We sell equipment from a catalogue to small steel fabrication shops and training centres. They want a six-axis arc welding robot arm on its own pedestal, complete with wire feeder, wire spool and torch.

1. Volume is 400 a year. Parts and assembly should cost no more than €9,000, without control cabinet and welding source.
2. Reach is 1,753 mm from the base's turning axis to the wrist centre. Payload is 6 kg, torch included, with its centre of gravity up to 120 mm ahead of the tool flange and 80 mm off its axis.
3. Repeatability at the wrist centre is ±0.1 mm.
4. The three main axes reach at least 170°/s and the three wrist axes 330°/s. The base turns at least 150° each way.
5. The robot weighs no more than 250 kg with a full spool.
6. It stands on concrete with M12 anchors, with its feet inside a 500 mm square. The shoulder axis is 700 to 950 mm above the floor, to suit welding tables.
7. Our cabinet supplies 220 V drives for motors of 5.15 kW in total. Its cable ends in a size 24B heavy-duty connector.
8. The tool flange follows ISO 9409-1-40-4-M6.
9. The robot carries an air-cooled 350 A torch, a 5 kg feeder and a 15 kg spool, 270 mm across, with 1.2 mm wire. The wire is live back to the spool and must stay insulated from the frame.
10. It works indoors at 5 to 40 °C among spatter and grinding dust.
11. It must suit a cell to ISO 10218-1: the arm holds its position when power fails, and the three main axes have mechanical end stops. It must know its position after a weekend switched off.
12. A shop electrician can change any motor or any single lead on site.

---

**What 6 kg at full stretch asks**

The worst standing load comes with the arm straight out. I estimate 34 kg of lower arm at 0.30 m from the shoulder axis, 26 kg of elbow and feeder at 0.70 m, 10 kg of forearm at 1.25 m, 1.8 kg of wrist at 1.65 m and the 6 kg load at 1.82 m. That is 54.8 kg·m × 9.81 = 537 N·m at J2. The same sum about the elbow gives about 162 N·m at J3.

J1 carries no weight in its turning direction, but must swing about 80 kg·m².

**Splitting the reach**

The shoulder stands 150 mm forward of J1, the lower arm is 640 mm long and the forearm 960 mm, with an 80 mm elbow offset: 150 + 640 + √(960² + 80²) = 1,753 mm.

Two equal links of about 800 mm would put the heavy elbow 160 mm further out. That alone adds 26 × 9.81 × 0.16 = 41 N·m, a third of J2's spare torque. The long forearm also stays slim where it enters the work. A balancer isn't needed, because J2's continuous rating covers the standing load.

**Where the welding gear rides**

The feeder sits on the elbow. On the turret it would relieve J2, but the wire would be pushed at least 640 mm further and across two more joints.

The spool goes on the turret. With its holder it weighs about 17 kg, and on the elbow it would add 17 × 9.81 × 0.70 = 117 N·m. J2 would then stand at 654 N·m of its 655.

**Shoulder and elbow drives**

J2 and J3 have cycloidal reducers of 121:1 with coaxial motors. The 2 kW motor gives 6.4 × 121 × 0.85 = 658 N·m, rated at 655 against 537. The 750 W motor gives 2.4 × 121 × 0.85 = 247 N·m, rated at 245 against 162. The reducers' own angular contact bearings carry the links, so the castings need no others there.

J1 needs a free centre for cables. It has a hollow 32.5:1 reducer behind 28:104 spur gears, with the 1.8 kW motor to one side. Its 1,200 N·m peak gives 1,200 / 80 = 15 rad/s², so 170°/s takes 0.2 s.

The spur gears have 0.12 mm of backlash on a 78 mm radius. At the wrist centre that is 0.12 / 78 / 32.5 × 1,753 = 0.08 mm in all. One arcminute of lost motion in the reducer would add 0.51 mm, so ±0.1 mm isn't shown until the makers' figures for all axes are summed.

**A wrist that fits between two ears**

With the load at the brief's limit, J5 needs 6 × 9.81 × 0.236 = 14 N·m, and about 15 with the wrist's own weight. It is rated at 18. J4 sees the same 15 N·m with the wrist bent square, and is rated at 50. J6 needs 6 × 9.81 × 0.08 = 4.7 N·m of 7. All three use strain wave gears of 50:1. The J4 unit's crossed roller bearing allows 580 N·m, against an estimated 470 at J3's peak.

A J6 motor inside the wrist body would be the simple layout. But the J5 output reaches to 25 mm from the middle, and a 40 mm motor takes 20. Five millimetres can't hold a wall and screw heads. So both 100 W motors lie in the forearm. Toothed belts drive J5, and J6 through a shaft on the J5 axis and a mitre gear pair.

**Castings for 400 a year**

The price rules out milling the links from solid, and the volume won't repay die-casting tools. The links are sand castings with mostly 2° of draft and 3 mm to machine, and the pilots of a link are located from one another.

- The base is cast iron; turret and lower arm are ductile iron, where stiffness counts and a kilogram at the arm's middle costs J2 only 3 N·m.
- From the elbow outward the links are A356-T6. Each kilogram at the wrist centre costs 9.81 × 1.6 = 16 N·m at J2.

The forearm's waist is 82 by 78 mm with 6 mm walls. Taken as a 78 mm tube, it sees 730,000 / 22,700 = 32 MPa, even if all of J3's peak torque reached it.

Plates are laser-cut, round parts turned. The pedestal is welded from 63.5 mm square tube and plate.

**Cables that twist instead of winding**

Twelve leads rise through J1. Straight from a clip in the base to the turret they would have about 0.43 m. At the brief's 150° that is 349°/m, where robot cable allows 360, and friction in the tube has no margin. I therefore lay them nearly once round the axis inside the bell-shaped base. The shortest lead then has about 0.96 m, and 170° makes 177°/m. Acetal liners leave a 34 mm bore.

From the turret a split conduit runs inside the lower arm to the elbow. The wrist leads pass through the hollow J4 gear. The torch cable stays outside the forearm.

Each lead ends in its own connector module of 14.6 by 17 mm, which unclips and passes the J1 tube. Glands and conduit are split.

**Holding, stopping and remembering**

Every axis motor has a spring-applied brake. J2's holds 12 × 121 = 1,452 N·m, J3's 3.2 × 121 = 387.

J2 and J3 stop on 16 mm polyurethane pads, 2° past their range. J1 has only a narrow gap between its ends of travel, so pin meets pin, with a polyurethane sleeve between them, at 170.6°. At full speed the arm carries ½ × 80 × 3.4² = 460 J. The rotor adds about ½ × 24 × 3.4² = 140 J through the gears, so the pin must be worked out for 600 J. The long pin in the base is meant to bend and be replaced, while the castings survive.

Two lithium cells under the lid of the base's connector box keep the absolute encoders alive.

**Keeping weld current off the frame**

The torch bracket stands on a 16 mm phenolic disc, with insulating bushes and a ceramic pin. An acetal pad lies under the feeder. The spool turns on a plastic hub, and the wire guide stands on a laminate post.

**Building and servicing**

Base, J1 reducer and turret are joined on the bench, then bolted to the pedestal with four M16. The J1 motor, J2 drive, lower arm, elbow and finished forearm follow. The leads are threaded down from the motors with J1 at home, and their loop is laid through a 125 mm hand hole in the pedestal's top. Spool, feeder and torch come last. A 6 mm pin or key across each joint sets its zero.

The brakes of J2 and J3 come off with their motors. Each robot therefore needs a tripod prop and a ratchet strap, both rated for 2 kN, which aren't in the model yet. All that hangs on the shoulder weighs 77.8 × 9.81 = 763 N, so the strap may add 1,237 N at most. Whichever of the two axes still works first sets the forearm level. For J3 the prop goes under the forearm's waist; for J2 it goes there or under the elbow, whichever lies further from the shoulder. The strap, hooked to the pedestal, draws the arm down onto it, so that it can't tip the other way.

The waist's underside is at most 830 + 640 + 80 − 39 = 1,511 mm above the floor. The elbow's, with the lower arm laid back level, is at 830 − 97 = 733 mm. The prop telescopes from 700 to 1,550 mm. With J2 past 98° the forearm can't be set level, and timber goes under the elbow instead. With the lower arm laid back past −72°, J3 ends at 72° and leaves the forearm pointing up to 18° above level; the prop then goes under the elbow all the same. If J3 itself fails near 72°, the waist is 150 − 640 × sin 72° + 600 = 141 mm from J1, over the turret; a prop point further out must be found.

Motors, reducers, bearings, seals, belts, mitre gears, connectors and the welding gear are bought.

**Check against the brief**

1. Cost: not costed. Quotes and assembly hours must be summed against the €9,000.
2. Reach: met, 1,753 mm. Payload: met on estimated masses, with J5 closest at 15 of 18 N·m.
3. Repeatability: to be tested.
4. Speed: to be tested. I plan 195, 197 and 205°/s on the main axes and at least 375°/s on the wrist, which take up to 4,150 rpm (J1 to J3) and 5,200 rpm (J4 to J6) from motors rated at 3,000 rpm. Even the brief's speeds need 3,430 and 4,580 rpm, so the makers must first confirm the motors' top speeds. Base turn: met, ±170°.
5. Mass: 225 kg by estimate; to be weighed.
6. Feet: met, 433 mm square with 14 mm anchor holes. The anchors' pull at J2's peak of 1,700 N·m is still to be worked out. Shoulder: met, 830 mm.
7. Supply: met, 220 V, 5.15 kW and a 24B connector.
8. Flange: met, four M6 on a 40 mm circle, 25 H7 recess, 6 H7 pin hole.
9. Welding gear: carried. Insulation: to be tested.
10. Spatter and dust: lip seals, O-rings and covers are provided; to be tested, as are motor heat at 40 °C and grease at 5 °C.
11. Holding: met, J2's brake has 1,452 N·m for 537 and J3's 387 for 162. Position memory: met, 72 h at 0.3 mA take 22 mAh of a cell's 2,400 or so. End stops: fitted; stopping on them at full speed and conformity with ISO 10218-1 are to be tested.
12. Motors: all are screwed on from outside or under covers, but this isn't met until prop and strap are in the model and a prop point is found for J3 near 72°. The arm must be propped and strapped before the J2 or J3 motor comes off, since its brake comes off with it, and the torch held before one of J4 to J6 does. Prop and strap add to the cost. Single leads: to be tested, since a new module must pass eleven leads in the J1 tube.

I accept these trade-offs:

- A full-speed run into the J1 stop costs a pin.
- J6 turns a little with J5, which the controller must correct.
- Torch and cable narrow the wrist's range.
- The spool cover doesn't take 300 mm spools.

Still open: the screws on the J5 output hold 6 × 7.2 kN × 0.15 × 13.5 mm = 87 N·m dry, but only about 58 if grease gets in, against 56 from the motor. A dowel backs them; its share must be worked out before release.

design.py (build123d, millimetres) builds the pieces and their assembly, and ends with product, the parts list, where each made piece names the folder of its shop programs. Its other words: bodies: what moves as one, the first standing still; joins: how the copies of a body hold; joints: a tree, each at 0 in the pose drawn; couples: gears, screws, belts and cables; cables: drawn only; order: each copy with the way it comes from, and how far; show: about six seconds of the product at work; stands: false if it is held, hung or bolted down; mounted: what a wall, door or bench holds; yearly: how many are made in a year; spec: the ratings, loads, sizes and flows of such a product; drives: what moves each axis; tools: tool points with their payload; unit: two parts of one bought reducer or screw; tolerances: datums, sizes and fits that matter, by piece. Part 1 of 5:

FILE: design.py
"""Six-axis arc welding robot on its pedestal, with wire feeder, spool and torch. Reach 1,753 mm, payload 6 kg."""

import functools
import math
from bisect import bisect
from collections import namedtuple
from itertools import accumulate

from build123d import *


# ---------------------------------------------------------------- axes and pose
FOOT_T, LEG_LENGTH, TOP_T = 12.7, 378, 15.88
PEDESTAL_H = FOOT_T + LEG_LENGTH + TOP_T
SHOULDER_X, SHOULDER_Z = 150, 423
ARM_LENGTH, ELBOW_OFFSET, FOREARM_LENGTH, FLANGE_X = 640, 80, 960, 102
POSE = {"J1": 100, "J2": -64.5, "J3": 35.5, "J4": -8, "J5": 76, "J6": 0}  # from home: lower arm upright, forearm level
LIMITS = {"J1": (-170, 170), "J2": (-90, 150), "J3": (-98, 72), "J4": (-170, 170), "J5": (-120, 120), "J6": (-360, 360)}  # of the bare arm; torch and cable narrow the wrist's

TURRET = Pos(0, 0, PEDESTAL_H)
BASE = TURRET * Rot(0, 0, -POSE["J1"])
ARM = TURRET * Pos(SHOULDER_X, 0, SHOULDER_Z) * Rot(0, POSE["J2"] - 90, 0)
ELBOW = ARM * Pos(ARM_LENGTH, 0, 0) * Rot(0, POSE["J3"] + 90, 0)
ROLL = ELBOW * Pos(0, 0, ELBOW_OFFSET)
FOREARM = ROLL * Rot(POSE["J4"], 0, 0)
WRIST = FOREARM * Pos(FOREARM_LENGTH, 0, 0) * Rot(0, POSE["J5"], 0)
TOOL = WRIST * Rot(POSE["J6"], 0, 0)

# ---------------------------------------------------------------- shop sizes
DRAFT, STOCK, END_STOCK, LEAD_IN, PLAY, TIGHT = 2, 3, 5, 0.5, 0.04, 0.02
SLOPE = math.tan(math.radians(DRAFT))
FACING_R = 10  # the corner that the facing cutter leaves
EDGE, EDGE_BREAK = 0.5, 0.3  # the chamfer on rims that a hand meets; the break on the milled edges of castings, which isn't drawn
PITCH = {3: 0.5, 4: 0.7, 5: 0.8, 6: 1, 8: 1.25, 10: 1.5, 12: 1.75, 16: 2}
TAP_DRILL = {3: 2.5, 4: 3.3, 5: 4.2, 6: 5, 8: 6.8, 10: 8.5, 12: 10.2, 16: 14}
CLEAR = {3: 3.4, 4: 4.5, 5: 5.5, 6: 6.6, 8: 9, 10: 11, 12: 13.5, 16: 18}
HEAD = {3: 5.5, 4: 7, 5: 8.5, 6: 10, 8: 13, 10: 16, 12: 18}
HEX_KEY = {3: 2.5, 4: 3, 5: 4, 6: 5, 8: 6, 10: 8, 12: 10}
POINT = math.tan(math.radians(20))  # a 140 degree drill's point, per mm of radius
WAYS = {"+X": (1, 0, 0), "-X": (-1, 0, 0), "+Y": (0, 1, 0), "-Y": (0, -1, 0), "+Z": (0, 0, 1), "-Z": (0, 0, -1)}
CENTRE = [(0, 0)]

# Machined features. way: where the face looks; level: its coordinate; at: places on the other two axes, in the order x, y, z.
Flat = namedtuple("Flat", "name way level u0 u1 v0 v1 depth", defaults=[STOCK])
Seat = namedtuple("Seat", "name way level at d depth fit", defaults=[False])  # level: its floor
Drill = namedtuple("Drill", "name way level at d depth thread ream", defaults=[0, False])  # level: its mouth; thread: the depth that is tapped
Slot = namedtuple("Slot", "name way level start end width depth")  # level: its floor; start and end: the middles of its closed and of its open end
ZERO_D = 6  # each axis is zeroed by a pin or a key of this size across its joint


def polar(r, angle, centre=(0, 0)):
    return (centre[0] + r * math.cos(math.radians(angle)), centre[1] + r * math.sin(math.radians(angle)))


def circle_of(count, pcd, start=0, centre=(0, 0)):
    return [polar(pcd / 2, start + k * 360 / count, centre) for k in range(count)]


def corners(du, dv, centre=(0, 0)):
    return [(centre[0] + i * du / 2, centre[1] + j * dv / 2) for i, j in ((1, 1), (-1, 1), (-1, -1), (1, -1))]


def moved(at, centre):
    return [(u + centre[0], v + centre[1]) for u, v in at]


def beside(r, angle, by, centre=(0, 0)):
    """The point at r along a radius and so far to its left."""
    return polar(by, angle + 90, polar(r, angle, centre))


def pilot(d):
    """The h7 spigot that slides into an H7 bore."""
    return d - PLAY


def tapped(name, way, level, at, d, thread):
    return Drill(name, way, level, at, d, thread + math.ceil(3 * PITCH[d]), thread)


def tapped_through(name, way, level, at, d, wall):
    return Drill(name, way, level, at, d, wall + 4 * PITCH[d], wall + 2.2 * PITCH[d])


Plug = namedtuple("Plug", "thread d grip height encoder", defaults=[False])  # keyed and angled, with a coupling nut of 1 mm pitch
PLUG_M23, PLUG_M17, PLUG_M12 = Plug(23, 27, 10, 22), Plug(17, 21, 8, 16), Plug(12, 15, 4.5, 8)
ENCODER_M17, ENCODER_M12, CODING_DEPTH = PLUG_M17._replace(encoder=True), PLUG_M12._replace(encoder=True), 5
Servo = namedtuple("Servo", "frame pilot pilot_h pcd screw flange stator brake encoder shaft shaft_length rotor key plugs")
SERVO_130 = Servo(130, 110, 6, 145, 8, 14, 112, 40, 28, 22, 57, 78, 6, (PLUG_M23, ENCODER_M17))
SERVO_130_LONG = SERVO_130._replace(stator=124)
SERVO_80 = Servo(80, 70, 3, 90, 6, 10, 105, 38, 27, 19, 40, 44, 6, (PLUG_M17, ENCODER_M12))
SERVO_60 = Servo(60, 50, 3, 70, 5, 8, 80, 30, 22, 14, 30, 32, 5, (PLUG_M12, ENCODER_M12))
SERVO_40 = Servo(40, 30, 2.5, 46, 4, 10, 58, 24, 18, 8, 25, 20, 0, ())  # with flying leads
DRAW_SCREW, DRAW_THREAD = 6, 18  # in the shaft's end
# Reducers stand on their mounting face, output toward +z.
Reducer = namedtuple("Reducer", "rim flange pcd count screw spigot spigot_length body body_top output output_top ratio")
J1_GEAR = Reducer(222, 44, 204, 16, 8, 180, 20, 180, 48, 160, 69, 32.5)
J2_GEAR = Reducer(222, 14, 198, 12, 10, 176, 37, 170, 32, 150, 47, 121)
J3_GEAR = Reducer(159, 14, 145, 16, 6, 130, 21, 130, 32, 112, 45, 121)
J4_GEAR = Reducer(142, 14, 132, 12, 5, 90, 14, 120, 24, 110, 32, 50)  # size 32: its bearing allows 580 N m, and carries 470 at the peak of J3
J5_GEAR = Reducer(79, -8, 71, 8, 4, 56, 17, 62, 11, 46, 25, 50)  # its flange lies behind the mounting face, and its body is the pilot
J6_GEAR = Reducer(70, 7, 62, 8, 3, 50, 16, 55, 28, 44, 32, 50)
Gear = namedtuple("Gear", "module teeth width")
J1_PINION, J1_WHEEL = Gear(1.5, 28, 18), Gear(1.5, 104, 16)
J4_PINION, J4_WHEEL = Gear(1, 42, 12), Gear(1, 68, 11)
BACKLASH = {1.5: 0.06, 1: 0.05}  # off each gear's teeth, by module; with the pilots at the worst of their zones, the J1 mesh keeps 0.05 and the J4 mesh 0.07
Seal = namedtuple("Seal", "bore outside width")
J1_SEAL, J2_SEAL, J3_SEAL, J4_SEAL, J6_SEAL = Seal(44, 55, 7), Seal(40, 58, 8), Seal(32, 47, 7), Seal(25, 35, 6), Seal(8, 16, 5)
SEAL_CONE, INPUT_CONE = (2.5, 4.5), (4, 6)  # the lead-ins for a lip on the tubes and on the input sleeves, DIN 3760: under size, length
ORING_CORD, ORING_GROOVE, ORING_Z, FACE_GROOVE = 2, (1.6, 2.7), -6, 1.5  # squeezed 20% on the spigots, 25% in the faces
TUBE_RING, PORT_RING, BAND_RING = 65, 14, 32  # the O-rings that keep the grease off the output faces and their screws
PLUG_D, PLUG_LENGTH, WRIST_PLUG_D = 10, 8, 6

# ---------------------------------------------------------------- pedestal and base (z from the pedestal's top)
TOP_SIZE, LEG_SIZE, LEG_WALL, LEG_PITCH = 366, 63.5, 4.76, 280
PEDESTAL_FOOT, ANCHOR_D, ANCHOR_OFFSET = 120, 14, 55
HAND_HOLE, HAND_PLUG = 125, (135, 15, 3, 2)  # the J1 loop is laid through it; its plug: flange, height, wall, oversize
FOOT_BOLTS = corners(300, 300)
BASE_FOOT, BASE_FOOT_R, BASE_FOOT_T, BASE_PAD_Z = 346, 32, 21, 22
BASE_TOP, BASE_CEILING, BASE_BORE = 152, 128, 50
BELL = [(168, BASE_FOOT_T), (149, 31), (135, 46), (124, 70), (116, 102), (112.5, 130), (112, 140)]
NECK_R = 110
BELL_ROOM = [(140, 12), (127, 40), (114, 68), (106, 100), (100, 120)]
BOX_X, BOX_WIDTH, BOX_TOP, BOX_WALL, BOX_STOCK = -245, 152, 122, 8, 6
BOX_MOUTH = (-234, -170, 120)  # from, to, width
LID_T, LID_X, LID_AT = 3.04, (BOX_X, -164), (-202, 0)
LID_SCREWS = corners(62, 136)
CONNECTOR_Z, CONNECTOR_WINDOW = 50, (112, 36)  # size 24B heavy connector
CONNECTOR_SCREWS = corners(130, 32, (0, CONNECTOR_Z))
# Each of the twelve leads ends in a half module of its own, which unclips from the connector's frame and passes the J1 liner and the gland plate.
MODULE, MODULE_Z = (14.6, 17), (-13, 26)
POWER_MODULES = [(column * MODULE[0] / 2, row * MODULE[1] / 2) for column, row in ((-1, 1), (1, 1), (-1, -1), (-3, -1), (-5, -1), (-5, 1))]  # J1 to J6
ENCODER_MODULES = [(column * MODULE[0] / 2, row * MODULE[1] / 2) for column, row in ((-3, 1), (3, 1), (1, -1), (3, -1), (5, -1), (5, 1))]
EARTH_AT, EARTH_Z, LUG_T, LUG_BARREL = (-197, 20), 15, 1, (18, 4.3)
CLIP_AT, CLIP_T, CLIP_D, CLIP_WIDTH = (152, -112), 1.5, 18, 16
HARNESS_CLIP_D, HARNESS_CLIP_AT, HARNESS_CLIP_Z, HARNESS_WINDOW = 30, (-185, -28), 30, (-32, 32, 22, 72)
# The harness is free from its clip to the turret, and twists along all of that way: it lies in a loop round J1 on the pedestal's top, and rises from there into the cable tube.
LOOP_R, LOOP_Z, LOOP_STEPS = 118, 17, 16
J1_LOOP = [(76, -140, 34), (107, -65, 24), *[(LOOP_R, angle, LOOP_Z) for angle in (-40, 25, 90)], (97, 118, 29), (56, 146, 55)]  # its middle: radius, angle, height
BASE_DOWELS, BASE_DOWEL = [(-152, side * 112) for side in (-1, 1)], (10, 30)
# J1 stops pin against pin. The sleeve takes a slow overrun. At full speed (460 J) the long pin of the base bends 22 degrees at 25 kN, holds, and is replaced; both sockets stay whole.
J1_STOP_R, STOP_PIN, STOP_SOCKET, BUFFER = 137, (20, 72), 40, (25, 29)
BASE_PIN, BASE_SOCKET, STOP_BOSS, STOP_BOSS_Z = (20, 134), 56, (-163, -90, -46, 32), 136
J1_ZERO_R, J1_ZERO_ANGLE, J1_ZERO_Z, J1_ZERO_LUG = 122, 202, 182, (18, 22)
J1_ZERO_AT = polar(J1_ZERO_R, J1_ZERO_ANGLE)
J1_FACE = 217
J1_OUTPUT_Z = J1_FACE - J1_GEAR.output_top
J1_OUTPUT_SCREWS = circle_of(9, 118)
J1_CASE_SCREWS = circle_of(J1_GEAR.count, J1_GEAR.pcd, 11.25)
TUBE_BORE, TUBE_FLANGE, TUBE_FLANGE_T, TUBE_Z = 38, 70, 4, (138, 286)
LINER_WALL, LINER_LIP, LINER_TIGHT = 2, 3, 0.1  # a plastic liner is pressed into each end of a cable tube, and covers its rim
J1_WHEEL_Z, J1_HUB, J1_HUB_PILOT, J1_HOLLOW = 250, 116, 60, 48
CENTRE_BEARING, CENTRE_BEARING_Z, CENTRE_BOSS = (55, 72, 9), 267, 88  # 6811, on the centre gear
J1_WHEEL_SCREWS = circle_of(6, 102)

# ---------------------------------------------------------------- turret
RING_R, RING_FROM = 119, -66  # the flange steps in to a ring on the near side
DRUM_R, DRUM_TOP, DECK_Z, TURRET_FLANGE_R, TURRET_FLANGE_TOP = 113, 288, 275, 130, 237
HUB_R, WEB_NEAR, WEB_FAR, WEB_T = 113, -28, 22, 10
J2_AT = (SHOULDER_X, SHOULDER_Z)
WEB_OUTLINE = [(-106, 272), (96, 272), (96, J1_FACE - 10), (158, J1_FACE - 10), (247, 368), J2_AT, (64, 474), (-40, 398)]
WEB_HEEL = (-88, 96, DRUM_TOP - 12, DRUM_TOP + 10)  # a 45 degree blend from the web and the gland plate's pad into the drum, for the cutter to run out in
WEB_POCKET = [(-80, DRUM_TOP), (96, DRUM_TOP), (96, 312), (52, 352), (30, 404), (26, 430), (-30, 388)]
J2_FACE, J2_MOTOR_Y, MOTOR_PAD = -30, 45, 136
J2_CASE_SCREWS = circle_of(J2_GEAR.count, J2_GEAR.pcd, 0)
J1_MOTOR_AT = (0, J1_PINION.module * (J1_PINION.teeth + J1_WHEEL.teeth) / 2)
J1_MOTOR_Z, STAND_Y = 306, 170
STAND_SCREWS = corners(84, 30, (0, 262))
GLAND_PLATE = [(-48, 294), (112, 294), (112, 310), (64, 342), (-48, 342)]
GLAND_PLATE_SCREWS = [(-41, 305), (-41, 335), (56, 335), (100, 305)]
GLAND_AT, GLAND_THREAD, GLAND_PITCH, PLATE_T = (-6, 318), 32, 1.5, 4.76
J2_ZERO = (126, -4)  # on the lower arm
EYE_AT, EYE_FAR = (SHOULDER_X - J2_ZERO[1], SHOULDER_Z + J2_ZERO[0]), 12
FLANGE_FIXTURE = [polar(122, a) for a in (35, 145, 228)]
TURRET_TOOLING, TOOLING_D = [polar(122, a) for a in (27, 153)], 6  # reamed with the reducer's pilot; the motor's pilot is cut from them
# J2 and J3 stop square on thick pads, which meet cast lugs. Each block sits on two shear sleeves round its screws.
STOP_BLOCK, STOP_PAD_T, STOP_SCREW_PITCH, OVERRUN = (44, 24, 26), 16, 22, 2  # overrun: degrees past the range
SHEAR_SLEEVE, STOP_THREAD = (11, 14, 20), 15  # ISO 13337
PAD_FACE = STOP_BLOCK[0] / 2 + STOP_PAD_T
J2_STOP_R, J2_STOP_ANGLES = 129, (-74, 215)
ABUTMENT = [(116, -26), (143, -26), (143, -6), (116, 10)]  # along its radius and beside it
J2_LUG_R, J2_LUG_Y = (112, 156), -34  # on the lower arm
J1_PLUGS = ((30, 258), (-84, 34))  # in the drum's side; in the deck
J2_PLUG, LEAD_CLIPS_AT, LEAD_CLIP_TURNS = polar(78, 100, J2_AT), [(98, 327), (-72, 321)], (42, 215)  # the clips of the J2 and J1 leads
BUNDLES = [(-6, 12), (6.5, 10.5)]  # power and encoder leads of J3 to J6: place across a gland, and diameter

# ---------------------------------------------------------------- lower arm (x from J2 to J3; rows: x, front edge, back edge, inner face, outer face, fullness, parting)
ARM_PARTING, ARM_FACE, ARM_FLOOR = 90, -68, -92
ARM_ROWS = [(x, z0, z1, 70, out, (4, 6), ARM_PARTING) for x, z0, z1, out in (
    (-88, -88, 88, 122), (20, -86, 88, 133), (90, -68, 88, 143), (165, -53, 88, 148), (245, -42, 88, 150), (330, -34, 88, 150),
    (410, -31, 87, 148), (475, -34, 84, 144), (550, -48, 79, 138), (600, -66, 76, 132), (632, -73, 74, 127), (714, -73, 73, 114))]
ARM_ROOM = [(x, z0, z1, low, out, 3.5, (low + out) / 2) for x, z0, z1, low, out in (
    (50, -26, 56, 97, 133), (100, -42, 70, 96, 135), (165, -44, 79, 78, 136), (245, -34, 80, 77, 135), (330, -26, 80, 77, 135),
    (410, -23, 79, 77, 133), (480, -26, 75, 78, 132), (550, -26, 62, 95, 129), (606, -24, 50, 97, 128))]
ARM_GROOVE = [(x, mid - half, mid + half, low, 170, 2, 160) for x, mid, half, low in (
    (135, 30, 22, 149), (180, 28, 30, 142), (300, 26, 32, 141), (430, 26, 30, 139), (490, 22, 24, 141), (520, 20, 18, 146))]
SHOULDER_RECESS, ELBOW_RECESS = 152, 120
RECESS_GUTTER = (7, 3, 1)  # round each floor, for the cutter to run out in: its width, that of its bottom, its depth
J2_OUTPUT_SCREWS = [polar(r, third + a) for third in (0, 120, 240) for r, a in ((57, -17.5), (57, 0), (57, 17.5), (38, 0))]
J3_OUTPUT_SCREWS = [(u, v) for v in (-34, 34) for u in (-25, 0, 25)]
J3_AT = (ARM_LENGTH, 0)
ARM_CLAMPS, ARM_CLAMP_PITCH = [(98, 16), (566, 12)], 64
ARM_CLAMP_SCREWS = [(x, z + side * ARM_CLAMP_PITCH / 2) for x, z in ARM_CLAMPS for side in (-1, 1)]
ARM_SCREW_Y, ARM_BOSS_Y = {98: -139, 566: -132}, {98: -129, 566: -122}
# At each end a saddle draws conduit and welding bundle against the outer wall, and squeezes them by up to 1 before it seats on its bosses.
SADDLE, SADDLE_SEATS, SADDLE_RIDGE = (76, 27, 12.7), [(13, 7.5, 28), (-14, 6.5, 26)], 14  # width, height, thickness; each seat across, under the bosses, diameter
ARM_TIE_HOLES = [J2_ZERO, (126, 40), (530, -4), (530, 40)]
ARM_FIXTURE = [J2_ZERO, ARM_TIE_HOLES[3], ARM_CLAMP_SCREWS[1]]  # reamed in the inner wall too
J3_STOP_R, J3_STOP_ANGLE, J3_STOP_Y, J3_STOP_BOSS = 112, 176, -58, (30, 50)
J3_ZERO_R, J3_ZERO_ANGLE = 106, 200

# ---------------------------------------------------------------- elbow (x along the forearm, from J3; rows: x, bottom, top, sides, fullness)
J4_FACE, ELBOW_REAR, ELBOW_WALL = 189, -25, (128, 138)
ELBOW_ROWS = [(x, z0, z1, -half, half, n, 0) for x, z0, z1, half, n in (
    (ELBOW_REAR - END_STOCK - 1, 56, 190, 62, 5.5), (20, 36, 190, 63, 4), (70, 10, 190, 66, 3), (115, -2, 188, 69, 2.7), (150, 1, 180, 71.5, 2.4), (172, 6, 164, 72, 2.1), (J4_FACE + END_STOCK + 1, 7.5, 152.5, 72, 2))]
ELBOW_ROOM = [(x, z0, z1, -half, half, n, 0) for x, z0, z1, half, n in (
    (-10, 70, 180, 50, 4.5), (20, 50, 182, 55, 4), (70, 22, 182, 58, 3.5), (ELBOW_WALL[0] - 8, 10, 178, 59, 3.2))]
ELBOW_MOUTH = (88, 86, 137)  # width, height, middle
J3_DRUM_R, J3_DRUM_Y, J3_FACE, J3_MOTOR_Y, J3_POCKET = 97, (-56, 92), -32, 24, 164
DRUM_HAUNCH = 16  # at 45 degrees inside the motor room, from so far behind the drum's face; it backs the corner of that face
J3_CASE_SCREWS = circle_of(J3_GEAR.count, J3_GEAR.pcd, 11.25)
J4_AT = (0, ELBOW_OFFSET)
J4_MOTOR_AT = (0, ELBOW_OFFSET + J4_PINION.module * (J4_PINION.teeth + J4_WHEEL.teeth) / 2)
J4_CASE_SCREWS = circle_of(J4_GEAR.count, J4_GEAR.pcd, 15)
ELBOW_TOOLING = circle_of(2, 110, 0, J4_AT)  # as on the turret
J4_OUTPUT_SCREWS, J4_WHEEL_SCREWS = circle_of(12, 100, 15), circle_of(6, 44)
J4_WHEEL_X, J4_HUB, J4_HUB_PILOT, J4_HOLLOW = 158, 52, 35, 29
DOME_AT, DOME_Y, GLAND_FLANGE_D = (59, 126), -72, 74
GLAND_FLANGE_SCREWS = circle_of(4, 62, 10)
RIB_X, RIB_WIDTH, RIB_HALF, RIB_TOP, RIB_SCREW_Z = (50, 120), 26, 47, 209, 197
ELBOW_COVER_SCREWS = corners(102, 46, (0, 139))
ELBOW_COVER, ELBOW_COVER_R = (120, 98, 139, 24), 28  # width, height, middle, depth
ELBOW_COVER_SEAT = 8
ELBOW_LUGS, J3_ZERO_Y = [(177.5, 166), polar(J3_ZERO_R, J3_ZERO_ANGLE + 90)], -28
J3_LUG_R, J3_LUG_Y, J3_LUG_ROOT = (80, 122), (-54, 12), 42
ELBOW_PLUGS, ELBOW_PLUG_Y = [(166, 82), (90, -6)], -68
J4_VENT_AT, J4_ZERO_Y, J4_ZERO_LENGTH = (152, 82), 67, 10
J3_PLUG, J3_LEAD_AT, J3_LEAD_D, J3_LEAD_Y = (0, -55), (80, 99), 34, 64  # the hole passes the M17 plug
J3_LEADS = [(4, 6), (-4, 5)]  # power and encoder: place across the grommet, and diameter
BAND_D, BAND_X, BAND_ROOM, BAND_FLOOR, BAND_SCREW_X = 132, (204, 245), 78, 231, 236
SKIRT_D, SKIRT_BORE, SKIRT_X = 144, 141.5, 209  # the band widens to the reducer's black flange and covers its screws
# Two dowels locate the forearm on the band, and six cap screws clamp it there with 54 kN; at the peak of J3 the joint needs 17.
# The screws lean outward, so that a straight driver passes the forearm and their pockets stay short.
ROOT_SCREW_X, ROOT_SCREW_R, ROOT_SCREW_ANGLES = 261, 59.5, range(30, 360, 60)  # under the heads
ROOT_SCREW, ROOT_LEAN, ROOT_THREAD = (6, 30), 20, 16
ROOT_SPOT_D, ROOT_SPOT_LIFT = 9.525, 2.3  # each thread in the band starts square in a ball-milled spot, whose centre lies on the screw's axis so far before the face
ROOT_POCKET, ROOT_POCKET_FLOOR, ROOT_POCKET_R = (36, 14, 13), -5.3, 2  # length, width, depth; milled square from the side
ROOT_GRIP = (ROOT_SCREW_X - BAND_X[1]) / math.cos(math.radians(ROOT_LEAN))
ROOT_DOWELS, ROOT_DOWEL, ROOT_EDGE = circle_of(2, 112), (8, 20), 1.8
J4_TUBE_BORE, J4_TUBE_X, J4_TUBE_PILOT, J4_TUBE_FLANGE, J4_TUBE_SCREWS = 20, 126, 30, (54, 4), circle_of(4, 45, 22.5)

# ---------------------------------------------------------------- forearm and wrist (x as on the elbow; rows: x, sides, bottom and top, fullness)
FORK_R, FORK_GAP, FORK_THROAT, COVER_Y, LEDGE_Y = 54, 76, 888, 58, 50
FOREARM_ROWS = [(x, -w, w, -h, h, n, 0) for x, w, h, n in (
    (BAND_X[1] - END_STOCK - 1, 66, 66, 2), (264, 65.5, 65.5, 2), (321, 55.5, 54, 2), (400, 49, 47, 2.1), (500, 44, 42, 2.3), (600, 41, 39, 2.5), (670, 42, 38, 2.7), (720, 49, 39, 3.2),
    (765, 63, 42, 5.5), (810, 67, 50, 8), (865, 67, FORK_R, 8), (940, 67, FORK_R, 8), (FOREARM_LENGTH + FORK_R, 67, FORK_R, 8))]
FOREARM_ROOM = [(x, -w, w, -h, h, n, 0) for x, w, h, n in (
    (BAND_X[1] - 50, 46, 46, 2), (256, 46, 46, 2), (295, 49, 48, 2), (335, 47, 45.5, 2), (400, 43, 41, 2.1), (500, 38, 36, 2.3), (600, 35, 33, 2.5), (670, 36, 32, 2.7), (720, 41, 33, 3.2),
    (765, 42, 35, 4), (810, 39, 43, 5), (880, 39, 47, 5))]
FOREARM_CREASE = [(284, DRAFT), (350, 11), (690, 11), (765, DRAFT)]  # x, and how far the sides lean in from a crease along the parting
CHEEK_POCKET_X, CHEEK_FIXTURE = (876, 916), (923, 46)
ROOT_FIXTURE, ROOT_PLUG_Z = (272, 0), 56  # in the floors of two pockets, and plugged below them
WINDOW_X, WINDOW_HALF, LEDGE_X, LEDGE_HALF = (786, 882), 24, (786, 886), 36
COVER_ROWS = [(x, -half, half, -high, high, 3.5, 0) for x, half, high in ((765, 32, 17), (790, 40, 26), (820, 46, 28), (865, 50, 28), (940, 50, 28), (FOREARM_LENGTH + 50, 50, 27))]
COVER_ROOM = [(771, 28, 13), (794, 36, 22), (822, 41.5, 23.5), (865, 45.5, 23.5), (940, 45.5, 23.5), (FOREARM_LENGTH + 45, 45.5, 22.5)]  # x, half the width, height
COVER_WALL, COVER_SEAT, COVER_STOCK = 4, 4, 2
COVER_SCREWS = [(x, side * z) for x, z in ((783, 29), (860, 44), (938, 44)) for side in (-1, 1)]
J5_AT = (FOREARM_LENGTH, 0)
J5_MOTOR_X, J6_MOTOR_X = 812, 858
MOTOR_PLATE, MOTOR_PLATE_T, PLATE_SLOT = (42, 68), 3.04, 3
MOTOR_PLATE_SCREWS = corners(22, 58)
# The wrist motors go in with their flying leads through notches, and are plugged in a bay under the far cover.
LEAD_NOTCH, PLUG_BAY = (13, 31), (791, 824, -34, 34)  # width and height of a notch
LEAD_PLUG_LENGTH, LEAD_PLUG_X, LEAD_PLUG_Y, PLUG_CLIP_T = 30, range(792, 823, 10), 57.6, 3.5
LeadPlug = namedtuple("LeadPlug", "d ribs")
POWER_LEAD, ENCODER_LEAD = LeadPlug(8, (0,)), LeadPlug(7, (-25, 25))  # neither mates with the other
WRIST_LEADS = [ENCODER_LEAD, POWER_LEAD, POWER_LEAD._replace(ribs=(-30, 0, 30)), ENCODER_LEAD._replace(ribs=(0,))]  # two of J5, two of J6, each keyed its own way
# The wrist harness is plugged in a second clip inside the elbow cover, and clamped on a post on each side of J4.
BREAK_CLIP_X, BREAK_CLIP_Z = 812, 8  # the clip's middle; its bosses' height in the cover
WRIST_CLIP_D, CLIP_POST, CLIP_POST_WALL = 9, (10, 30, 11), 8  # the post: across flats, length, threads
ELBOW_POST, FOREARM_POST = (56, 90, 62), (38, 750, 0)  # y of the pad, x, z
PLUG_CLIP_SCREWS = [(830, side * 29) for side in (-1, 1)]
BELT_PITCH, BELT_WIDTH, BELT_BACK, BELT_TOOTH, BELT_Y = 3, 9, 1.2, 1.1, 72.5  # HTD 3M
SMALL_PULLEY, LARGE_PULLEY = 24, 40
J5_CASE_SCREWS, J5_OUTPUT_SCREWS = circle_of(J5_GEAR.count, J5_GEAR.pcd, 22.5), circle_of(6, 27, 30)
# Six M5 hold 87 N m on the J5 output by friction, and 58 if grease gets there; the motor gives 56 at most. A dowel backs them.
J5_OUTPUT_SCREW, J5_DOWEL, J5_DOWEL_AT, PROBE_BORE = 5, (5, 12), (-13.5, 0), 12
WRIST_HALF, WRIST_HUB_R, WRIST_BARREL_R, WRIST_RIM_R, J6_FACE = 36, 35, 33, 37, 58
RIM_FLAT = (34, J6_FACE + 14, -22, 22)  # the cast rim is milled flush with both faces, and passes the fork's cast cheeks by 2
WRIST_BORE, WRIST_FLOOR, WRIST_ZERO_X, WRIST_ZERO_Y, FLANGE_ZERO_R = 36, -19, 53, 32, 21
J6_CASE_SCREWS, FLANGE_SCREWS = circle_of(J6_GEAR.count, J6_GEAR.pcd, 22.5), circle_of(6, 16.5)
SUPPORT_BEARING, SHAFT_BEARING = (25, 37, 7), (8, 19, 6)  # 6805-2RS, and 698-2RS with C3 clearance, since both its rings are pressed
MITRE, MITRE_BACK, SHIM, BEVEL_SHAFT_Y = Gear(1.25, 20, 5.5), 22, (8, 11, 0.5), (9, 78)  # the shims are chosen to set the mesh
SLEEVE_Y, SLEEVE_FLANGE, SLEEVE_FLANGE_T, SLEEVE_SCREWS = (MITRE_BACK + SHIM[2], COVER_Y), 55, 6.5, circle_of(4, 47, 45)
CAP_PILOT, CAP_Y, CAP_FLANGE, CAP_FLANGE_T, CAP_SCREWS_AT, JACK_SCREWS = 56, 44, 72, 4, circle_of(4, 64, 45), circle_of(2, 64)
# ISO 9409-1-40-4-M6
FLANGE_D, FLANGE_RECESS, FLANGE_RECESS_DEPTH, TOOL_SCREWS, TOOL_PIN = 50, 25, 8, circle_of(4, 40, 45), (0, 20)

# ---------------------------------------------------------------- welding gear
DISC_D, DISC_T, BRACKET_T, BRACKET_WIDTH = 52, 16, 16, 42
BRACKET_X = FLANGE_X + DISC_T
BUSH_D, BUSH_COLLAR, BUSH_SEAT, SUNK_D = 8, (11, 1.5), 8.5, 11.5  # keep the tool screws off the bracket
TORCH_Z, TORCH_SEAT_Z, TORCH_SCREW_Z, TORCH_SCREWS = 103, 79, 69, [(152, 0), (167, 0)]
TORCH_KEY, TORCH_KEY_DEPTH, TORCH_KEY_ENDS = 12, 4, [(149, 0), (170, 0)]  # under the torch's foot
BRACKET_OUTLINE = [(BRACKET_X, -25), (BRACKET_X + BRACKET_T, -25), (BRACKET_X + BRACKET_T, 63, FACING_R), (176, 63), (176, TORCH_SEAT_Z), (138, TORCH_SEAT_Z), (BRACKET_X, 59)]
NECK_X, NECK_D, NECK_STRAIGHT, NECK_BEND_R, NECK_ANGLE, NECK_END, NOZZLE_LENGTH = 274, 15, 6, 70, 42, 51, 64
FEEDER_X, FEEDER_Y, FEEDER_Z, FEEDER_WALL = (-6, 206), (-86, 26), (237, 390), 3
WIRE_Y, WIRE_Z, ROLL_X, ROLL_D = -10, 322, 112, 30
FEEDER_BRACKET_LENGTH, FEEDER_BRACKET_LOW, FEEDER_BRACKET_TOE, FEEDER_BRACKET_NOSE, FEEDER_PAD_T = 176, 185, 5, (40, 18), 8
RIB_MIDDLE = sum(RIB_X) / 2
FEEDER_SCREWS = corners(150, 36, (RIB_MIDDLE, 0))
SPOOL_AT, SPOOL_D, SPOOL_WIDTH, SPOOL_BORE, SPOOL_COVER_R = (-85, 473), 270, 100, 50.5, 143
STAND_T, GUIDE_AT, GUIDE_ANGLE, GUIDE_WIDTH = 9.53, (-191, 653), 133.5, 40
SPOOL_Y = STAND_Y + STAND_T
# The wire is live back to the spool: a plastic hub and a laminate post keep it off the frame.
AXLE_FLANGE, AXLE_FLANGE_T, AXLE_SCREWS, DISH_SCREWS = 70, 12, circle_of(3, 44), [(10, 47), (10, -47)]
SPOOL_Z, DRIVE_PIN_R, DRIVE_PIN_D = 17.5, 44.5, 10  # ISO 544 bore and drive pin
POST_D, POST_H, GUIDE_Z, GUIDE_THREAD = 25.4, 80, SPOOL_Z + SPOOL_WIDTH / 2, 12
BOARD, BOARD_AT, BOARD_T, STANDOFF_H = (56, 62), (0, -24), 1.6, 8
BOARD_SCREWS, BOARD_CELL_PLUGS, BOARD_OUTPUT = corners(48, 54), [(-11, -22), (11, -22)], (0, 22)
HOLDER_AT, HOLDER_SCREWS, CELL = (0, 34), [(-16, 0), (16, 0)], (14.5, 50.5)


# ================================================================ modelling helpers
def face(way, level, u=0, v=0):
    """The plane that looks along way, at level on that axis and at u, v on the other two."""
    origin = [u, v]
    origin.insert("XYZ".index(way[1]), level)
    return Plane(origin=origin, x_dir=(0, 1, 0) if way[1] == "X" else (1, 0, 0), z_dir=WAYS[way])


def places(way, level, at):
    return [face(way, level, *p).location for p in at]


def outline(points, radii=0, plane=Plane.XY):
    """A polygon, with one corner radius or with one for each corner that names it as a third number."""
    with BuildSketch(plane) as sketch:
        Polygon(*[p[:2] for p in points], align=None)
        for p in points:
            if r := p[2] if len(p) > 2 else radii:
                fillet(sketch.vertices().sort_by_distance((p[0], p[1], 0))[0], r)
    return sketch.sketch


def oblong(u0, u1, v0, v1, r=0):
    return [(u0, v0, r), (u1, v0, r), (u1, v1, r), (u0, v1, r)]


def turned(profile, plane=Plane.XY, mode=Mode.ADD):
    """Revolves (radius, height) points about the plane's normal."""
    half = outline(profile, plane=Plane(plane.origin, x_dir=plane.x_dir, z_dir=-plane.y_dir))
    return revolve(half, Axis(plane.origin, plane.z_dir), mode=mode)


def rod(d, low, high, plane=Plane.XY, mode=Mode.ADD):
    return turned(oblong(0, d / 2, low, high), plane, mode)


def prism(points, low, high, way="+Z", taper=0, mode=Mode.ADD, radii=0):
    """Extrudes an outline, given on the two other axes, from low to high on the axis of way; it narrows toward high."""
    plane = face({"X": "+X", "Y": "-Y", "Z": "+Z"}[way[1]], low)
    toward = Vector(WAYS["+" + way[1]]) * math.copysign(1, high - low)
    shape = outline(points, radii, plane)
    if not taper:
        return extrude(shape, abs(high - low), dir=toward, mode=mode)
    narrow = inset([(*p[:2], p[2] if len(p) > 2 else radii) for p in points], abs(high - low) * math.tan(math.radians(taper)))
    return loft([shape, outline(narrow, plane=plane).moved(Location(toward * abs(high - low)))], ruled=True, mode=mode)


def inset(points, by):
    """The outline drawn in all round; corner radii stay."""
    turn = math.copysign(1, sum(a[0] * b[1] - a[1] * b[0] for a, b in zip(points, points[1:] + points[:1])))
    drawn = []
    for before, p, after in zip(points[-1:] + points[:-1], points, points[1:] + points[:1]):
        a, b = [Vector(q[1] - r[1], r[0] - q[0]).normalized() * turn for q, r in ((before, p), (p, after))]
        shift = (a + b) * (by / (1 + a.dot(b)))
        drawn.append((p[0] + shift.X, p[1] + shift.Y, *p[2:]))
    return drawn


def bores(at, d, low, high, way="+Z"):
    with Locations(*places("+" + way[1], (low + high) / 2, at)):
        Cylinder(d / 2, abs(high - low), mode=Mode.SUBTRACT)


def key(start, end, width, low, high, way="+Z", mode=Mode.ADD):
    """A bar with round ends about start and end."""
    with BuildSketch(face({"X": "+X", "Y": "-Y", "Z": "+Z"}[way[1]], low)) as bar:
        SlotCenterPoint((Vector(start) + Vector(end)) / 2, end, width)
    extrude(bar.sketch, abs(high - low), dir=Vector(WAYS["+" + way[1]]) * math.copysign(1, high - low), mode=mode)


def cutter(cut):
    """The room that a seat or a drilled hole takes, about its own axis."""
    r = cut.d / 2
    if isinstance(cut, Seat):
        mouth = [(r, cut.depth - LEAD_IN), (r + LEAD_IN, cut.depth), (r + LEAD_IN, cut.depth + 0.2)] if cut.fit else [(r, cut.depth + 0.2)]
        profile = [(0, 0), (r, 0), *mouth, (0, cut.depth + 0.2)]
    elif cut.thread:
        core = TAP_DRILL[cut.d] / 2
        profile = [(0, 0.2), (r, 0.2), (r, -cut.thread), (core, -cut.thread), (core, -cut.depth), (0, -cut.depth - core * POINT)]
    else:
        profile = [(0, 0.2), (r, 0.2), (r, -cut.depth), (0, -cut.depth - r * POINT)]
    return turned(profile, mode=Mode.PRIVATE)


def machine(cuts):
    """Takes the faces, seats and holes of a list off the part in hand."""
    for cut in cuts:
        if isinstance(cut, Flat):
            prism(oblong(cut.u0, cut.u1, cut.v0, cut.v1, FACING_R), cut.level, cut.level + sum(WAYS[cut.way]) * (cut.depth + 0.2), cut.way, mode=Mode.SUBTRACT)
        elif isinstance(cut, Slot):
            key(cut.start, cut.end, cut.width, cut.level, cut.level + sum(WAYS[cut.way]) * (cut.depth + 0.2), cut.way, Mode.SUBTRACT)
        else:
            tool = cutter(cut)
            with Locations(*places(cut.way, cut.level, cut.at)):
                add(tool, mode=Mode.SUBTRACT)


def section(x, y0, y1, z0, z1, n, mid, slope, side):
    """The outline across X at x: y0 to y1 wide at height mid, z0 to z1 high. n: 2 an ellipse, 3 full, 6 nearly square; (above, below) if they differ. Both halves lean in from mid by slope, the draft."""
    y, half, edges = (y0 + y1) / 2, (y1 - y0) / 2, []
    for high, power in zip((z1 - mid, z0 - mid), n if isinstance(n, tuple) else (n, n)):
        if abs(high) < 1e-6:
            edges.append(Edge.make_line((x, y1, mid), (x, y0, mid)))
            continue
        lean = min(slope * abs(high), 0.6 * half)
        turns = [k * math.pi / 400 for k in range(401)]
        rise = [abs(math.sin(t)) ** (2 / power) if 0 < k < 400 else 0 for k, t in enumerate(turns)]
        fine = [Vector(x, y + (half - lean * r) * math.copysign(abs(math.cos(t)) ** (2 / power), math.cos(t)), mid + high * r) for t, r in zip(turns, rise)]
        run = [0, *accumulate((b - a).length for a, b in zip(fine, fine[1:]))]
        spots = [(bisect(run, s := run[-1] * k / 12) - 1, s) for k in range(1, 12)]
        points = [fine[0], *(fine[i] + (fine[i + 1] - fine[i]) * ((s - run[i]) / (run[i + 1] - run[i])) for i, s in spots), fine[-1]]
        ways = [Vector(0, -lean, way * high).normalized() * (run[-1] / 12) for way in (1, -1)]
        edges.append(Edge.make_spline(points, ways, parameters=list(range(13)), scale=False))
    return Wire([edges[side < 0], Edge.make_line((x, y0, mid), (x, y1, mid))] if side else edges)


def rounded(s, depth, how):
    """Rows that close the end s over depth: a "dome", a barrel about "y" or "z" (which narrows at its tip, for draft), or "flat" with an edge of that radius."""
    x, y0, y1, z0, z1, n, mid = s
    y, out = (y0 + y1) / 2, []
    for f in (0.12, 0.2, 0.3, 0.4, 0.5, 0.6, 0.7, 0.8, 0.87, 0.93, 0.97, 0.99, 1):
        fy, fz = {"dome": (f, f), "y": (1, f), "z": (f, 1 - (1 - f) ** 4 * 1.3), "flat": (1, 1)}[how]
        edge = abs(depth) * (1 - f) * (how == "flat")
        out.append((x + depth * (1 - math.sqrt(1 - f * f)), y + (y0 - y) * fy + edge, y + (y1 - y) * fy - edge, mid + (z0 - mid) * fz + edge, mid + (z1 - mid) * fz - edge, n, mid))
    return out


def even(rows):
    """Rows at even steps, on curves that pass through the given ones and never overshoot them: a loft through uneven sections bulges."""
    flat = [(*r[:5], *(r[5] if isinstance(r[5], tuple) else (r[5], r[5])), r[6]) for r in rows]
    steps = [math.hypot(b[0] - a[0], max(abs(v - u) for u, v in zip(a[1:5], b[1:5]))) for a, b in zip(flat, flat[1:])]
    rates = [[(v - u) / h for u, v in zip(a, b)] for a, b, h in zip(flat, flat[1:], steps)]
    slopes = [rates[0], *([2 * p * q / (p + q) if p * q > 0 else 0 for p, q in zip(a, b)] for a, b in zip(rates, rates[1:])), rates[-1]]
    out, count = [], min(max(round(sum(steps) / 15), 20), 40)
    for i in range(count):
        s, k = i * sum(steps) / (count - 1), 0
        while k < len(steps) - 1 and s > steps[k]:
            s, k = s - steps[k], k + 1
        t, h = s / steps[k], steps[k]
        r = [(1 + 2 * t) * (1 - t) ** 2 * a + t * (1 - t) ** 2 * h * p + t * t * (3 - 2 * t) * b + t * t * (t - 1) * h * q for a, b, p, q in zip(flat[k], flat[k + 1], slopes[k], slopes[k + 1])]
        out.append((*r[:5], (r[5], r[6]), r[7]))
    return out


def laid(rows, wall, start, end, past):
    rows = [(*r[:5], r[5] if len(r) > 5 else 2.5, r[6] if len(r) > 6 else (r[3] + r[4]) / 2) for r in rows]
    if wall:
        slope = lambda k, i: (rows[min(k + 1, len(rows) - 1)][i] - rows[max(k - 1, 0)][i]) / (rows[min(k + 1, len(rows) - 1)][0] - rows[max(k - 1, 0)][0])
        rows = [(r[0], *(r[i] + wall * math.hypot(1, slope(k, i)) * (1 if i % 2 else -1) for i in range(1, 5)), *r[5:]) for k, r in enumerate(rows)]
    for way, how in ((1, start), (-1, end)):
        first, rest = (rows[0], rows[1:]) if way > 0 else (rows[-1], rows[-2::-1])
        first = (first[0] + way * (wall if how else -past * bool(wall)), *first[1:])
        rows = ((rounded(first, way * max(how[0] - wall, 1), how[1]) if how else [first]) + rest)[::way]
    return even(rows)


def read_off(table, x):
    """A number as it is, or the value at x in a table of (x, value)."""
    if not isinstance(table, list):
        return table
    k = min(max(bisect([row[0] for row in table], x), 1), len(table) - 1)
    (x0, a), (x1, b) = table[k - 1:k + 1]
    return a + (b - a) * min(max((x - x0) / (x1 - x0), 0), 1)

def body(rows, wall=0.0, start=None, end=None, side=0, past=1.0, draft=1.5, at=Plane.XY):
    """A smooth solid along X through rows (x, y0, y1, z0, z1, n, mid); n and mid may be left off; mid = z0 (a flat bottom) is for solid bodies with square or dome ends only.
    start, end: (depth, "dome", "y", "z" or "flat") closes that end inside the first or last x, round or with an edge radius, and the next row lies further in than depth; None cuts it square and leaves it open.
    With wall: the room inside, which runs past an open end. side: 1 or -1 gives only what lies above or below mid; a room then reaches 1 past it, so that a half shell is the one less the other. at: where X, Y and Z lie. draft: degrees, or a table of them along x."""
    rows = [(*r[:6], r[6] - side * bool(wall)) for r in laid(rows, wall, start, end, past)]
    near = [(rows[max(k - 1, 0)], rows[min(k + 1, len(rows) - 1)]) for k in range(len(rows))]
    steep = [min(math.hypot(1, max(abs(b[1] - a[1]), abs(b[2] - a[2])) / (b[0] - a[0])), 4) for a, b in near]
    return Solid.make_loft([at * section(*r, math.tan(math.radians(read_off(draft, r[0]))) * s, side) for r, s in zip(rows, steep)])


# ================================================================ castings: the outside as cast, the cores, and what is machined
def both_halves(points, near, far, way="+Y", radii=0):
    """An outline on the parting plane, drafted into both halves of the flask."""
    prism(points, 0, near, way, DRAFT, radii=radii)
    prism(points, 0, far, way, DRAFT, radii=radii)


def boss(at, r, near, far, edge=3):
    """A round boss along y, widest on the parting plane; an end at 0 lies in one half only."""
    ends = [[(0, y), (r - abs(y) * SLOPE, y, edge)] if y else [(0, 0)] for y in (near, far)]
    turned([*ends[0], (r, 0), *ends[1][::-1]], face("+Y", 0, *at))


def drafted_end(x, outward, way):
    """Leans the end of a casting at x back from the parting, into both halves of a flask that parts along way."""
    lean = [(x - outward * 200 * SLOPE, -200), (x, 0), (x - outward * 200 * SLOPE, 200), (x + outward * 9, 200), (x + outward * 9, -200)]
    prism(lean, -250, 250, "+Y" if way == "Z" else "+Z", mode=Mode.SUBTRACT)


@functools.cache
def base_outside():
    half = BASE_FOOT / 2
    with BuildPart() as base:
        prism(oblong(-half, half, -half, half, BASE_FOOT_R), -STOCK, BASE_FOOT_T, taper=DRAFT)
        with BuildSketch(Plane.XZ):
            with BuildLine():
                Spline(*BELL, tangents=[(-1, 0.25), (-SLOPE, 1)])
                Polyline(BELL[-1], (NECK_R, BELL[-1][1] + 1), (NECK_R - 0.5, BASE_TOP + STOCK), (0, BASE_TOP + STOCK), (0, 5), (BELL[0][0], 5), BELL[0])
            make_face()
        revolve(axis=Axis.Z)
        prism(oblong(BOX_X - BOX_STOCK, -50, -BOX_WIDTH / 2 - 4, BOX_WIDTH / 2 + 4, 8), -STOCK, BOX_TOP + STOCK, taper=1.5)
        prism(oblong(*STOP_BOSS, 10), BOX_TOP, STOP_BOSS_Z - 1, taper=1.2)
        turned([(0, BOX_TOP), (21, BOX_TOP), (20, STOP_BOSS_Z + STOCK), (0, STOP_BOSS_Z + STOCK)], face("+Z", 0, -J1_STOP_R))
        prism([beside(J1_ZERO_R + u, J1_ZERO_ANGLE, v) for u, v in corners(*J1_ZERO_LUG)], BOX_TOP, J1_ZERO_Z + STOCK, taper=1.2, radii=3)
        prism([beside(NECK_R + u, J1_ZERO_ANGLE, v) for u, v in corners(*J1_ZERO_LUG)], BOX_TOP, BASE_TOP, taper=DRAFT, radii=3)
        for at, r in (*[(at, 18) for at in FOOT_BOLTS], (CLIP_AT, 11)):
            turned([(0, 10), (r, 10), (r - 1, BASE_PAD_Z + 2), (0, BASE_PAD_Z + 2)], face("+Z", 0, *at))
    return base.part


@functools.cache
def base_core():
    ceiling, half = BASE_CEILING - STOCK, BOX_WIDTH / 2 - BOX_WALL
    with BuildPart() as core:
        turned([(0, -40), (BELL_ROOM[0][0] - 4, -40), (BELL_ROOM[0][0], -STOCK), *[(*p, 30) for p in BELL_ROOM[:-1]], (BELL_ROOM[-1][0], ceiling + 8, 8), (80, ceiling + 8), (74, ceiling), (0, ceiling)])
        with BuildPart() as box:
            prism(oblong(BOX_X + BOX_WALL + 2, -100, -half + 4, half - 4, 8), BOX_WALL, BOX_TOP - BOX_WALL - 4)
            fillet(box.edges().group_by(Axis.Z)[0] + box.edges().group_by(Axis.Z)[-1], 4)
            turned([(0, 0), (152, 0), (126, 66), (116, BOX_TOP), (0, BOX_TOP)], mode=Mode.SUBTRACT)
            turned([(0, 0), (11, 0), (9, EARTH_Z + 2), (0, EARTH_Z + 2)], face("+Z", 0, *EARTH_AT), Mode.SUBTRACT)
            turned([(0, 0), (13, 0), (10, HARNESS_CLIP_Z + 2), (0, HARNESS_CLIP_Z + 2)], face("+Z", 0, *HARNESS_CLIP_AT), Mode.SUBTRACT)
            prism(oblong(*STOP_BOSS, 10), HARNESS_WINDOW[3], BOX_TOP, mode=Mode.SUBTRACT)  # the stop's boss runs on down to the window
        prism(oblong(*HARNESS_WINDOW, 12), -170, -90, "+X")
        width, height = CONNECTOR_WINDOW  # cast blind; the facing opens it
        prism(oblong(-width / 2, width / 2, CONNECTOR_Z - height / 2, CONNECTOR_Z + height / 2, 6), BOX_X - 0.3, BOX_X + 22, "+X")
        mouth = oblong(*BOX_MOUTH[:2], -BOX_MOUTH[2] / 2, BOX_MOUTH[2] / 2, 8)
        prism(mouth, 90, BOX_TOP + 25, taper=DRAFT)
    return core.part


BASE_CUTS = [
    Flat("sole", "-Z", 0, BOX_X - 20, 185, -185, 185),
    Seat("screw seat under the top", "-Z", BASE_CEILING, CENTRE, 150, STOCK),
    Seat("top face", "+Z", BASE_TOP, CENTRE, 2 * NECK_R + 2, STOCK),
    Seat("top of the stop's boss", "+Z", STOP_BOSS_Z, [(-J1_STOP_R, 0)], 44, STOCK),
    Seat("socket of the stop pin", "+Z", STOP_BOSS_Z - BASE_SOCKET, [(-J1_STOP_R, 0)], BASE_PIN[0], BASE_SOCKET, fit=True),
    Seat("top of the zero lug", "+Z", J1_ZERO_Z, [J1_ZERO_AT], 32, STOCK),
    Drill("J1 zero", "+Z", J1_ZERO_Z, [J1_ZERO_AT], ZERO_D, 14, ream=True),
    Seat("pilot of the J1 output", "+Z", J1_OUTPUT_Z, CENTRE, J1_GEAR.output, BASE_TOP - J1_OUTPUT_Z, fit=True),
    Seat("seat of the cable tube", "+Z", J1_OUTPUT_Z - TUBE_FLANGE_T, CENTRE, TUBE_FLANGE, TUBE_FLANGE_T, fit=True),
    Seat("cable way", "+Z", BASE_CEILING - 1, CENTRE, BASE_BORE, J1_OUTPUT_Z - TUBE_FLANGE_T - BASE_CEILING + 1),
    Flat("lid face", "+Z", BOX_TOP, BOX_X - 20, LID_X[1] + 1, -90, 90),
    Seat("bolt pads", "+Z", BASE_PAD_Z, FOOT_BOLTS, 42, 2),
    Drill("foot bolts", "+Z", BASE_PAD_Z, FOOT_BOLTS, CLEAR[16], BASE_PAD_Z + 1),
    Drill("dowels", "+Z", BASE_FOOT_T, BASE_DOWELS, BASE_DOWEL[0] + TIGHT, BASE_FOOT_T + 2, ream=True),
    Seat("clip pad", "+Z", BASE_PAD_Z, [CLIP_AT], 24, 2),
    Drill("J1 output screws", "+Z", J1_OUTPUT_Z, J1_OUTPUT_SCREWS, CLEAR[10], J1_OUTPUT_Z - BASE_CEILING + 1),
    tapped("lid screws", "+Z", BOX_TOP, moved(LID_SCREWS, LID_AT), 5, 11),
    tapped("clip screw", "+Z", BASE_PAD_Z, [CLIP_AT], 6, 12),
    Seat("earth pad", "+Z", EARTH_Z, [EARTH_AT], 22, 2),
    tapped("earth screw", "+Z", EARTH_Z, [EARTH_AT], 5, 8.5),
    Seat("pad of the harness clip", "+Z", HARNESS_CLIP_Z, [HARNESS_CLIP_AT], 24, 2),
    tapped("harness clip screw", "+Z", HARNESS_CLIP_Z, [HARNESS_CLIP_AT], 6, 12),
    Flat("connector face", "-X", BOX_X, -92, 92, -14, BOX_TOP + 14, BOX_STOCK),
    tapped("connector screws", "-X", BOX_X, CONNECTOR_SCREWS, 4, 10),
]


def make_base():
    with BuildPart() as base:
        add(base_outside())
        add(base_core(), mode=Mode.SUBTRACT)
        machine(BASE_CUTS)
    return base.part


def stop_holes(r, angle, centre):
    return [beside(r, angle, side * STOP_SCREW_PITCH / 2, centre) for side in (-1, 1)]


def stop_cuts(way, level, at):
    """The seats of a stop block's sleeves, and the threads under them."""
    deep = SHEAR_SLEEVE[2] / 2 + 0.5
    return [Seat("shear sleeves", way, level - sum(WAYS[way]) * deep, at, SHEAR_SLEEVE[1], deep), tapped("stop block screws", way, level, at, 8, deep + STOP_THREAD)]


@functools.cache
def turret_outside():
    low, pad, near = J1_FACE - STOCK, MOTOR_PAD / 2, J2_FACE - STOCK
    with BuildPart() as turret:
        turned([(0, low - 8), (TURRET_FLANGE_R, low - 8), (TURRET_FLANGE_R, TURRET_FLANGE_TOP - 1, 3), (DRUM_R, TURRET_FLANGE_TOP + 1, 4), (DRUM_R, DRUM_TOP - 3, 4), (0, DRUM_TOP + 2)])
        with BuildPart(mode=Mode.SUBTRACT):
            prism([(RING_FROM, 0), (150, 0), (150, -150), (RING_FROM - 150 * SLOPE, -150)], low - 9, TURRET_FLANGE_TOP + 3)
            rod(2 * RING_R, low - 9, TURRET_FLANGE_TOP + 3, mode=Mode.SUBTRACT)
        both_halves(WEB_OUTLINE, WEB_NEAR, WEB_FAR, radii=8)
        boss(J2_AT, HUB_R, near, WEB_FAR + 2)
        prism(oblong(J2_AT[0] - pad, J2_AT[0] + pad, J2_AT[1] - pad, J2_AT[1] + pad, 14), 10, J2_MOTOR_Y + STOCK, "+Y", DRAFT)
        prism(oblong(-pad, pad, TURRET_FLANGE_TOP - 6, J1_MOTOR_Z + 8, 8), J1_MOTOR_AT[1] - pad + 5, STAND_Y + STOCK, "+Y", DRAFT)
        prism(inset(GLAND_PLATE, -2), -10, near, "+Y", DRAFT, radii=4)
        prism(oblong(*WEB_HEEL), WEB_NEAR + 1, near + 1, "+Y", 45)
        both_halves([polar(26, a, (EYE_AT[0], EYE_AT[1] - 8)) for a in (90, 205, 335)], WEB_NEAR + 2, EYE_FAR, radii=6)
        forward, backward = J2_STOP_ANGLES
        prism([polar(30, forward + a, polar(J2_STOP_R - 4, forward, J2_AT)) for a in (56, 124, 236, 304)], 0, near, "+Y", DRAFT, radii=6)
        prism([beside(r, backward, by, J2_AT) for r, by in ABUTMENT], WEB_NEAR + 4, J2_FACE - STOP_BLOCK[2], "+Y", DRAFT, radii=3)
        prism([(-140, low + 2), (0, low - 3), (140, low + 2), (140, low - 20), (-140, low - 20)], -200, 200, "+X", mode=Mode.SUBTRACT)
    return turret.part


@functools.cache
def turret_cores():
    rough = J1_GEAR.spigot / 2 - STOCK
    with BuildPart() as gear_room:
        turned([(0, J1_FACE - 45), (rough, J1_FACE - 45), (rough, J1_FACE + 26), (rough + 12, J1_FACE + 34), (rough + 12, DECK_Z, 6),
                (CENTRE_BOSS / 2, DECK_Z, 2), (CENTRE_BOSS / 2, CENTRE_BEARING_Z - STOCK), (0, CENTRE_BEARING_Z - STOCK)])
        turned([(0, 244), (46, 244, 6), (46, J1_MOTOR_Z + 35), (0, J1_MOTOR_Z + 35)], face("+Z", 0, *J1_MOTOR_AT))
    with BuildPart() as web_room:
        prism(WEB_POCKET, WEB_NEAR + WEB_T, WEB_FAR + 6, "+Y", radii=8)
        rod(54, WEB_NEAR, 2, face("+Y", 0, *polar(J2_STOP_R, J2_STOP_ANGLES[1] - 3, J2_AT)), Mode.SUBTRACT)  # leaves a boss behind the abutment
    with BuildPart() as hub_room:
        rough = J2_GEAR.spigot / 2 - STOCK
        turned([(0, -70), (rough - 3, -70), (rough, -30), (rough, 7, 5), (0, 7)], face("+Y", 0, *J2_AT))
    return gear_room.part, web_room.part, hub_room.part


J2_SEAL_Y = J2_MOTOR_Y - SERVO_130.pilot_h - 1
J1_SEAL_Z = CENTRE_BEARING_Z + CENTRE_BEARING[2] + 1
TURRET_CUTS = [
    Seat("J1 face", "-Z", J1_FACE, CENTRE, 340, 7),
    Seat("pilot of the J1 reducer", "-Z", J1_FACE + J1_GEAR.spigot_length + 2, CENTRE, J1_GEAR.spigot, J1_GEAR.spigot_length + 2, fit=True),
    Seat("boss of the centre bearing", "-Z", CENTRE_BEARING_Z, CENTRE, CENTRE_BOSS + 4, STOCK),
    Seat("seat of the centre bearing", "-Z", J1_SEAL_Z - 1, CENTRE, CENTRE_BEARING[1], CENTRE_BEARING[2], fit=True),
    Seat("relief of its inner ring", "-Z", J1_SEAL_Z, CENTRE, CENTRE_BEARING[1] - 5, 1),
    Seat("seal of the cable tube", "-Z", J1_SEAL_Z + J1_SEAL.width, CENTRE, J1_SEAL.outside, J1_SEAL.width, fit=True),
    Seat("cable way", "-Z", DRUM_TOP + 4, CENTRE, J1_HOLLOW, DRUM_TOP + 4 - J1_SEAL_Z - J1_SEAL.width),
    tapped("J1 case screws", "-Z", J1_FACE, J1_CASE_SCREWS, 8, 18.5),
    Drill("tooling holes", "-Z", J1_FACE, TURRET_TOOLING, TOOLING_D, 12, ream=True),
    Seat("socket of the stop pin", "-Z", J1_FACE + STOP_SOCKET, [(J1_STOP_R, 0)], STOP_PIN[0], STOP_SOCKET, fit=True),
    Seat("J2 face", "-Y", J2_FACE, [J2_AT], 2 * HUB_R + 2, 4),
    Flat("top of the drum", "-Y", J2_FACE, -125, 125, DRUM_TOP - 4, DRUM_TOP + 20, DRUM_R + J2_FACE),
    Flat("gland plate face", "-Y", J2_FACE, -60, 124, 291, 345, 4),
    Seat("seat of the stop block", "-Y", J2_FACE, [polar(J2_STOP_R - 4, J2_STOP_ANGLES[0], J2_AT)], 62, 4),
    Slot("face of the abutment", "-Y", J2_FACE, *[beside(r, J2_STOP_ANGLES[1], -STOP_BLOCK[0] / 2 - 12, J2_AT) for r in (110, 160)], 24, STOP_BLOCK[2]),
    Seat("pilot of the J2 reducer", "-Y", J2_FACE + J2_GEAR.spigot_length + 3, [J2_AT], J2_GEAR.spigot, J2_GEAR.spigot_length + 3, fit=True),
    Flat("cable window", "-Y", WEB_NEAR + WEB_T + 2, -32, 20, 299, 337, WEB_NEAR + WEB_T + 2 - J2_FACE),
    Seat("grease port seat", "-Y", -106, [J1_PLUGS[0]], 20, 8),
    tapped_through("J1 grease inlet", "-Y", -106, [J1_PLUGS[0]], PLUG_D, 14),
    tapped("J2 case screws", "-Y", J2_FACE, moved(J2_CASE_SCREWS, J2_AT), 10, 19),
    tapped("gland plate screws", "-Y", J2_FACE, GLAND_PLATE_SCREWS, 5, 9),
    *stop_cuts("-Y", J2_FACE, stop_holes(J2_STOP_R, J2_STOP_ANGLES[0], J2_AT)),
    Seat("way of the J2 input", "-Y", J2_SEAL_Y - J2_SEAL.width + 1, [J2_AT], J2_SEAL.bore + 8, J2_SEAL_Y - J2_SEAL.width + 1 - J2_FACE - J2_GEAR.spigot_length - 3, fit=True),
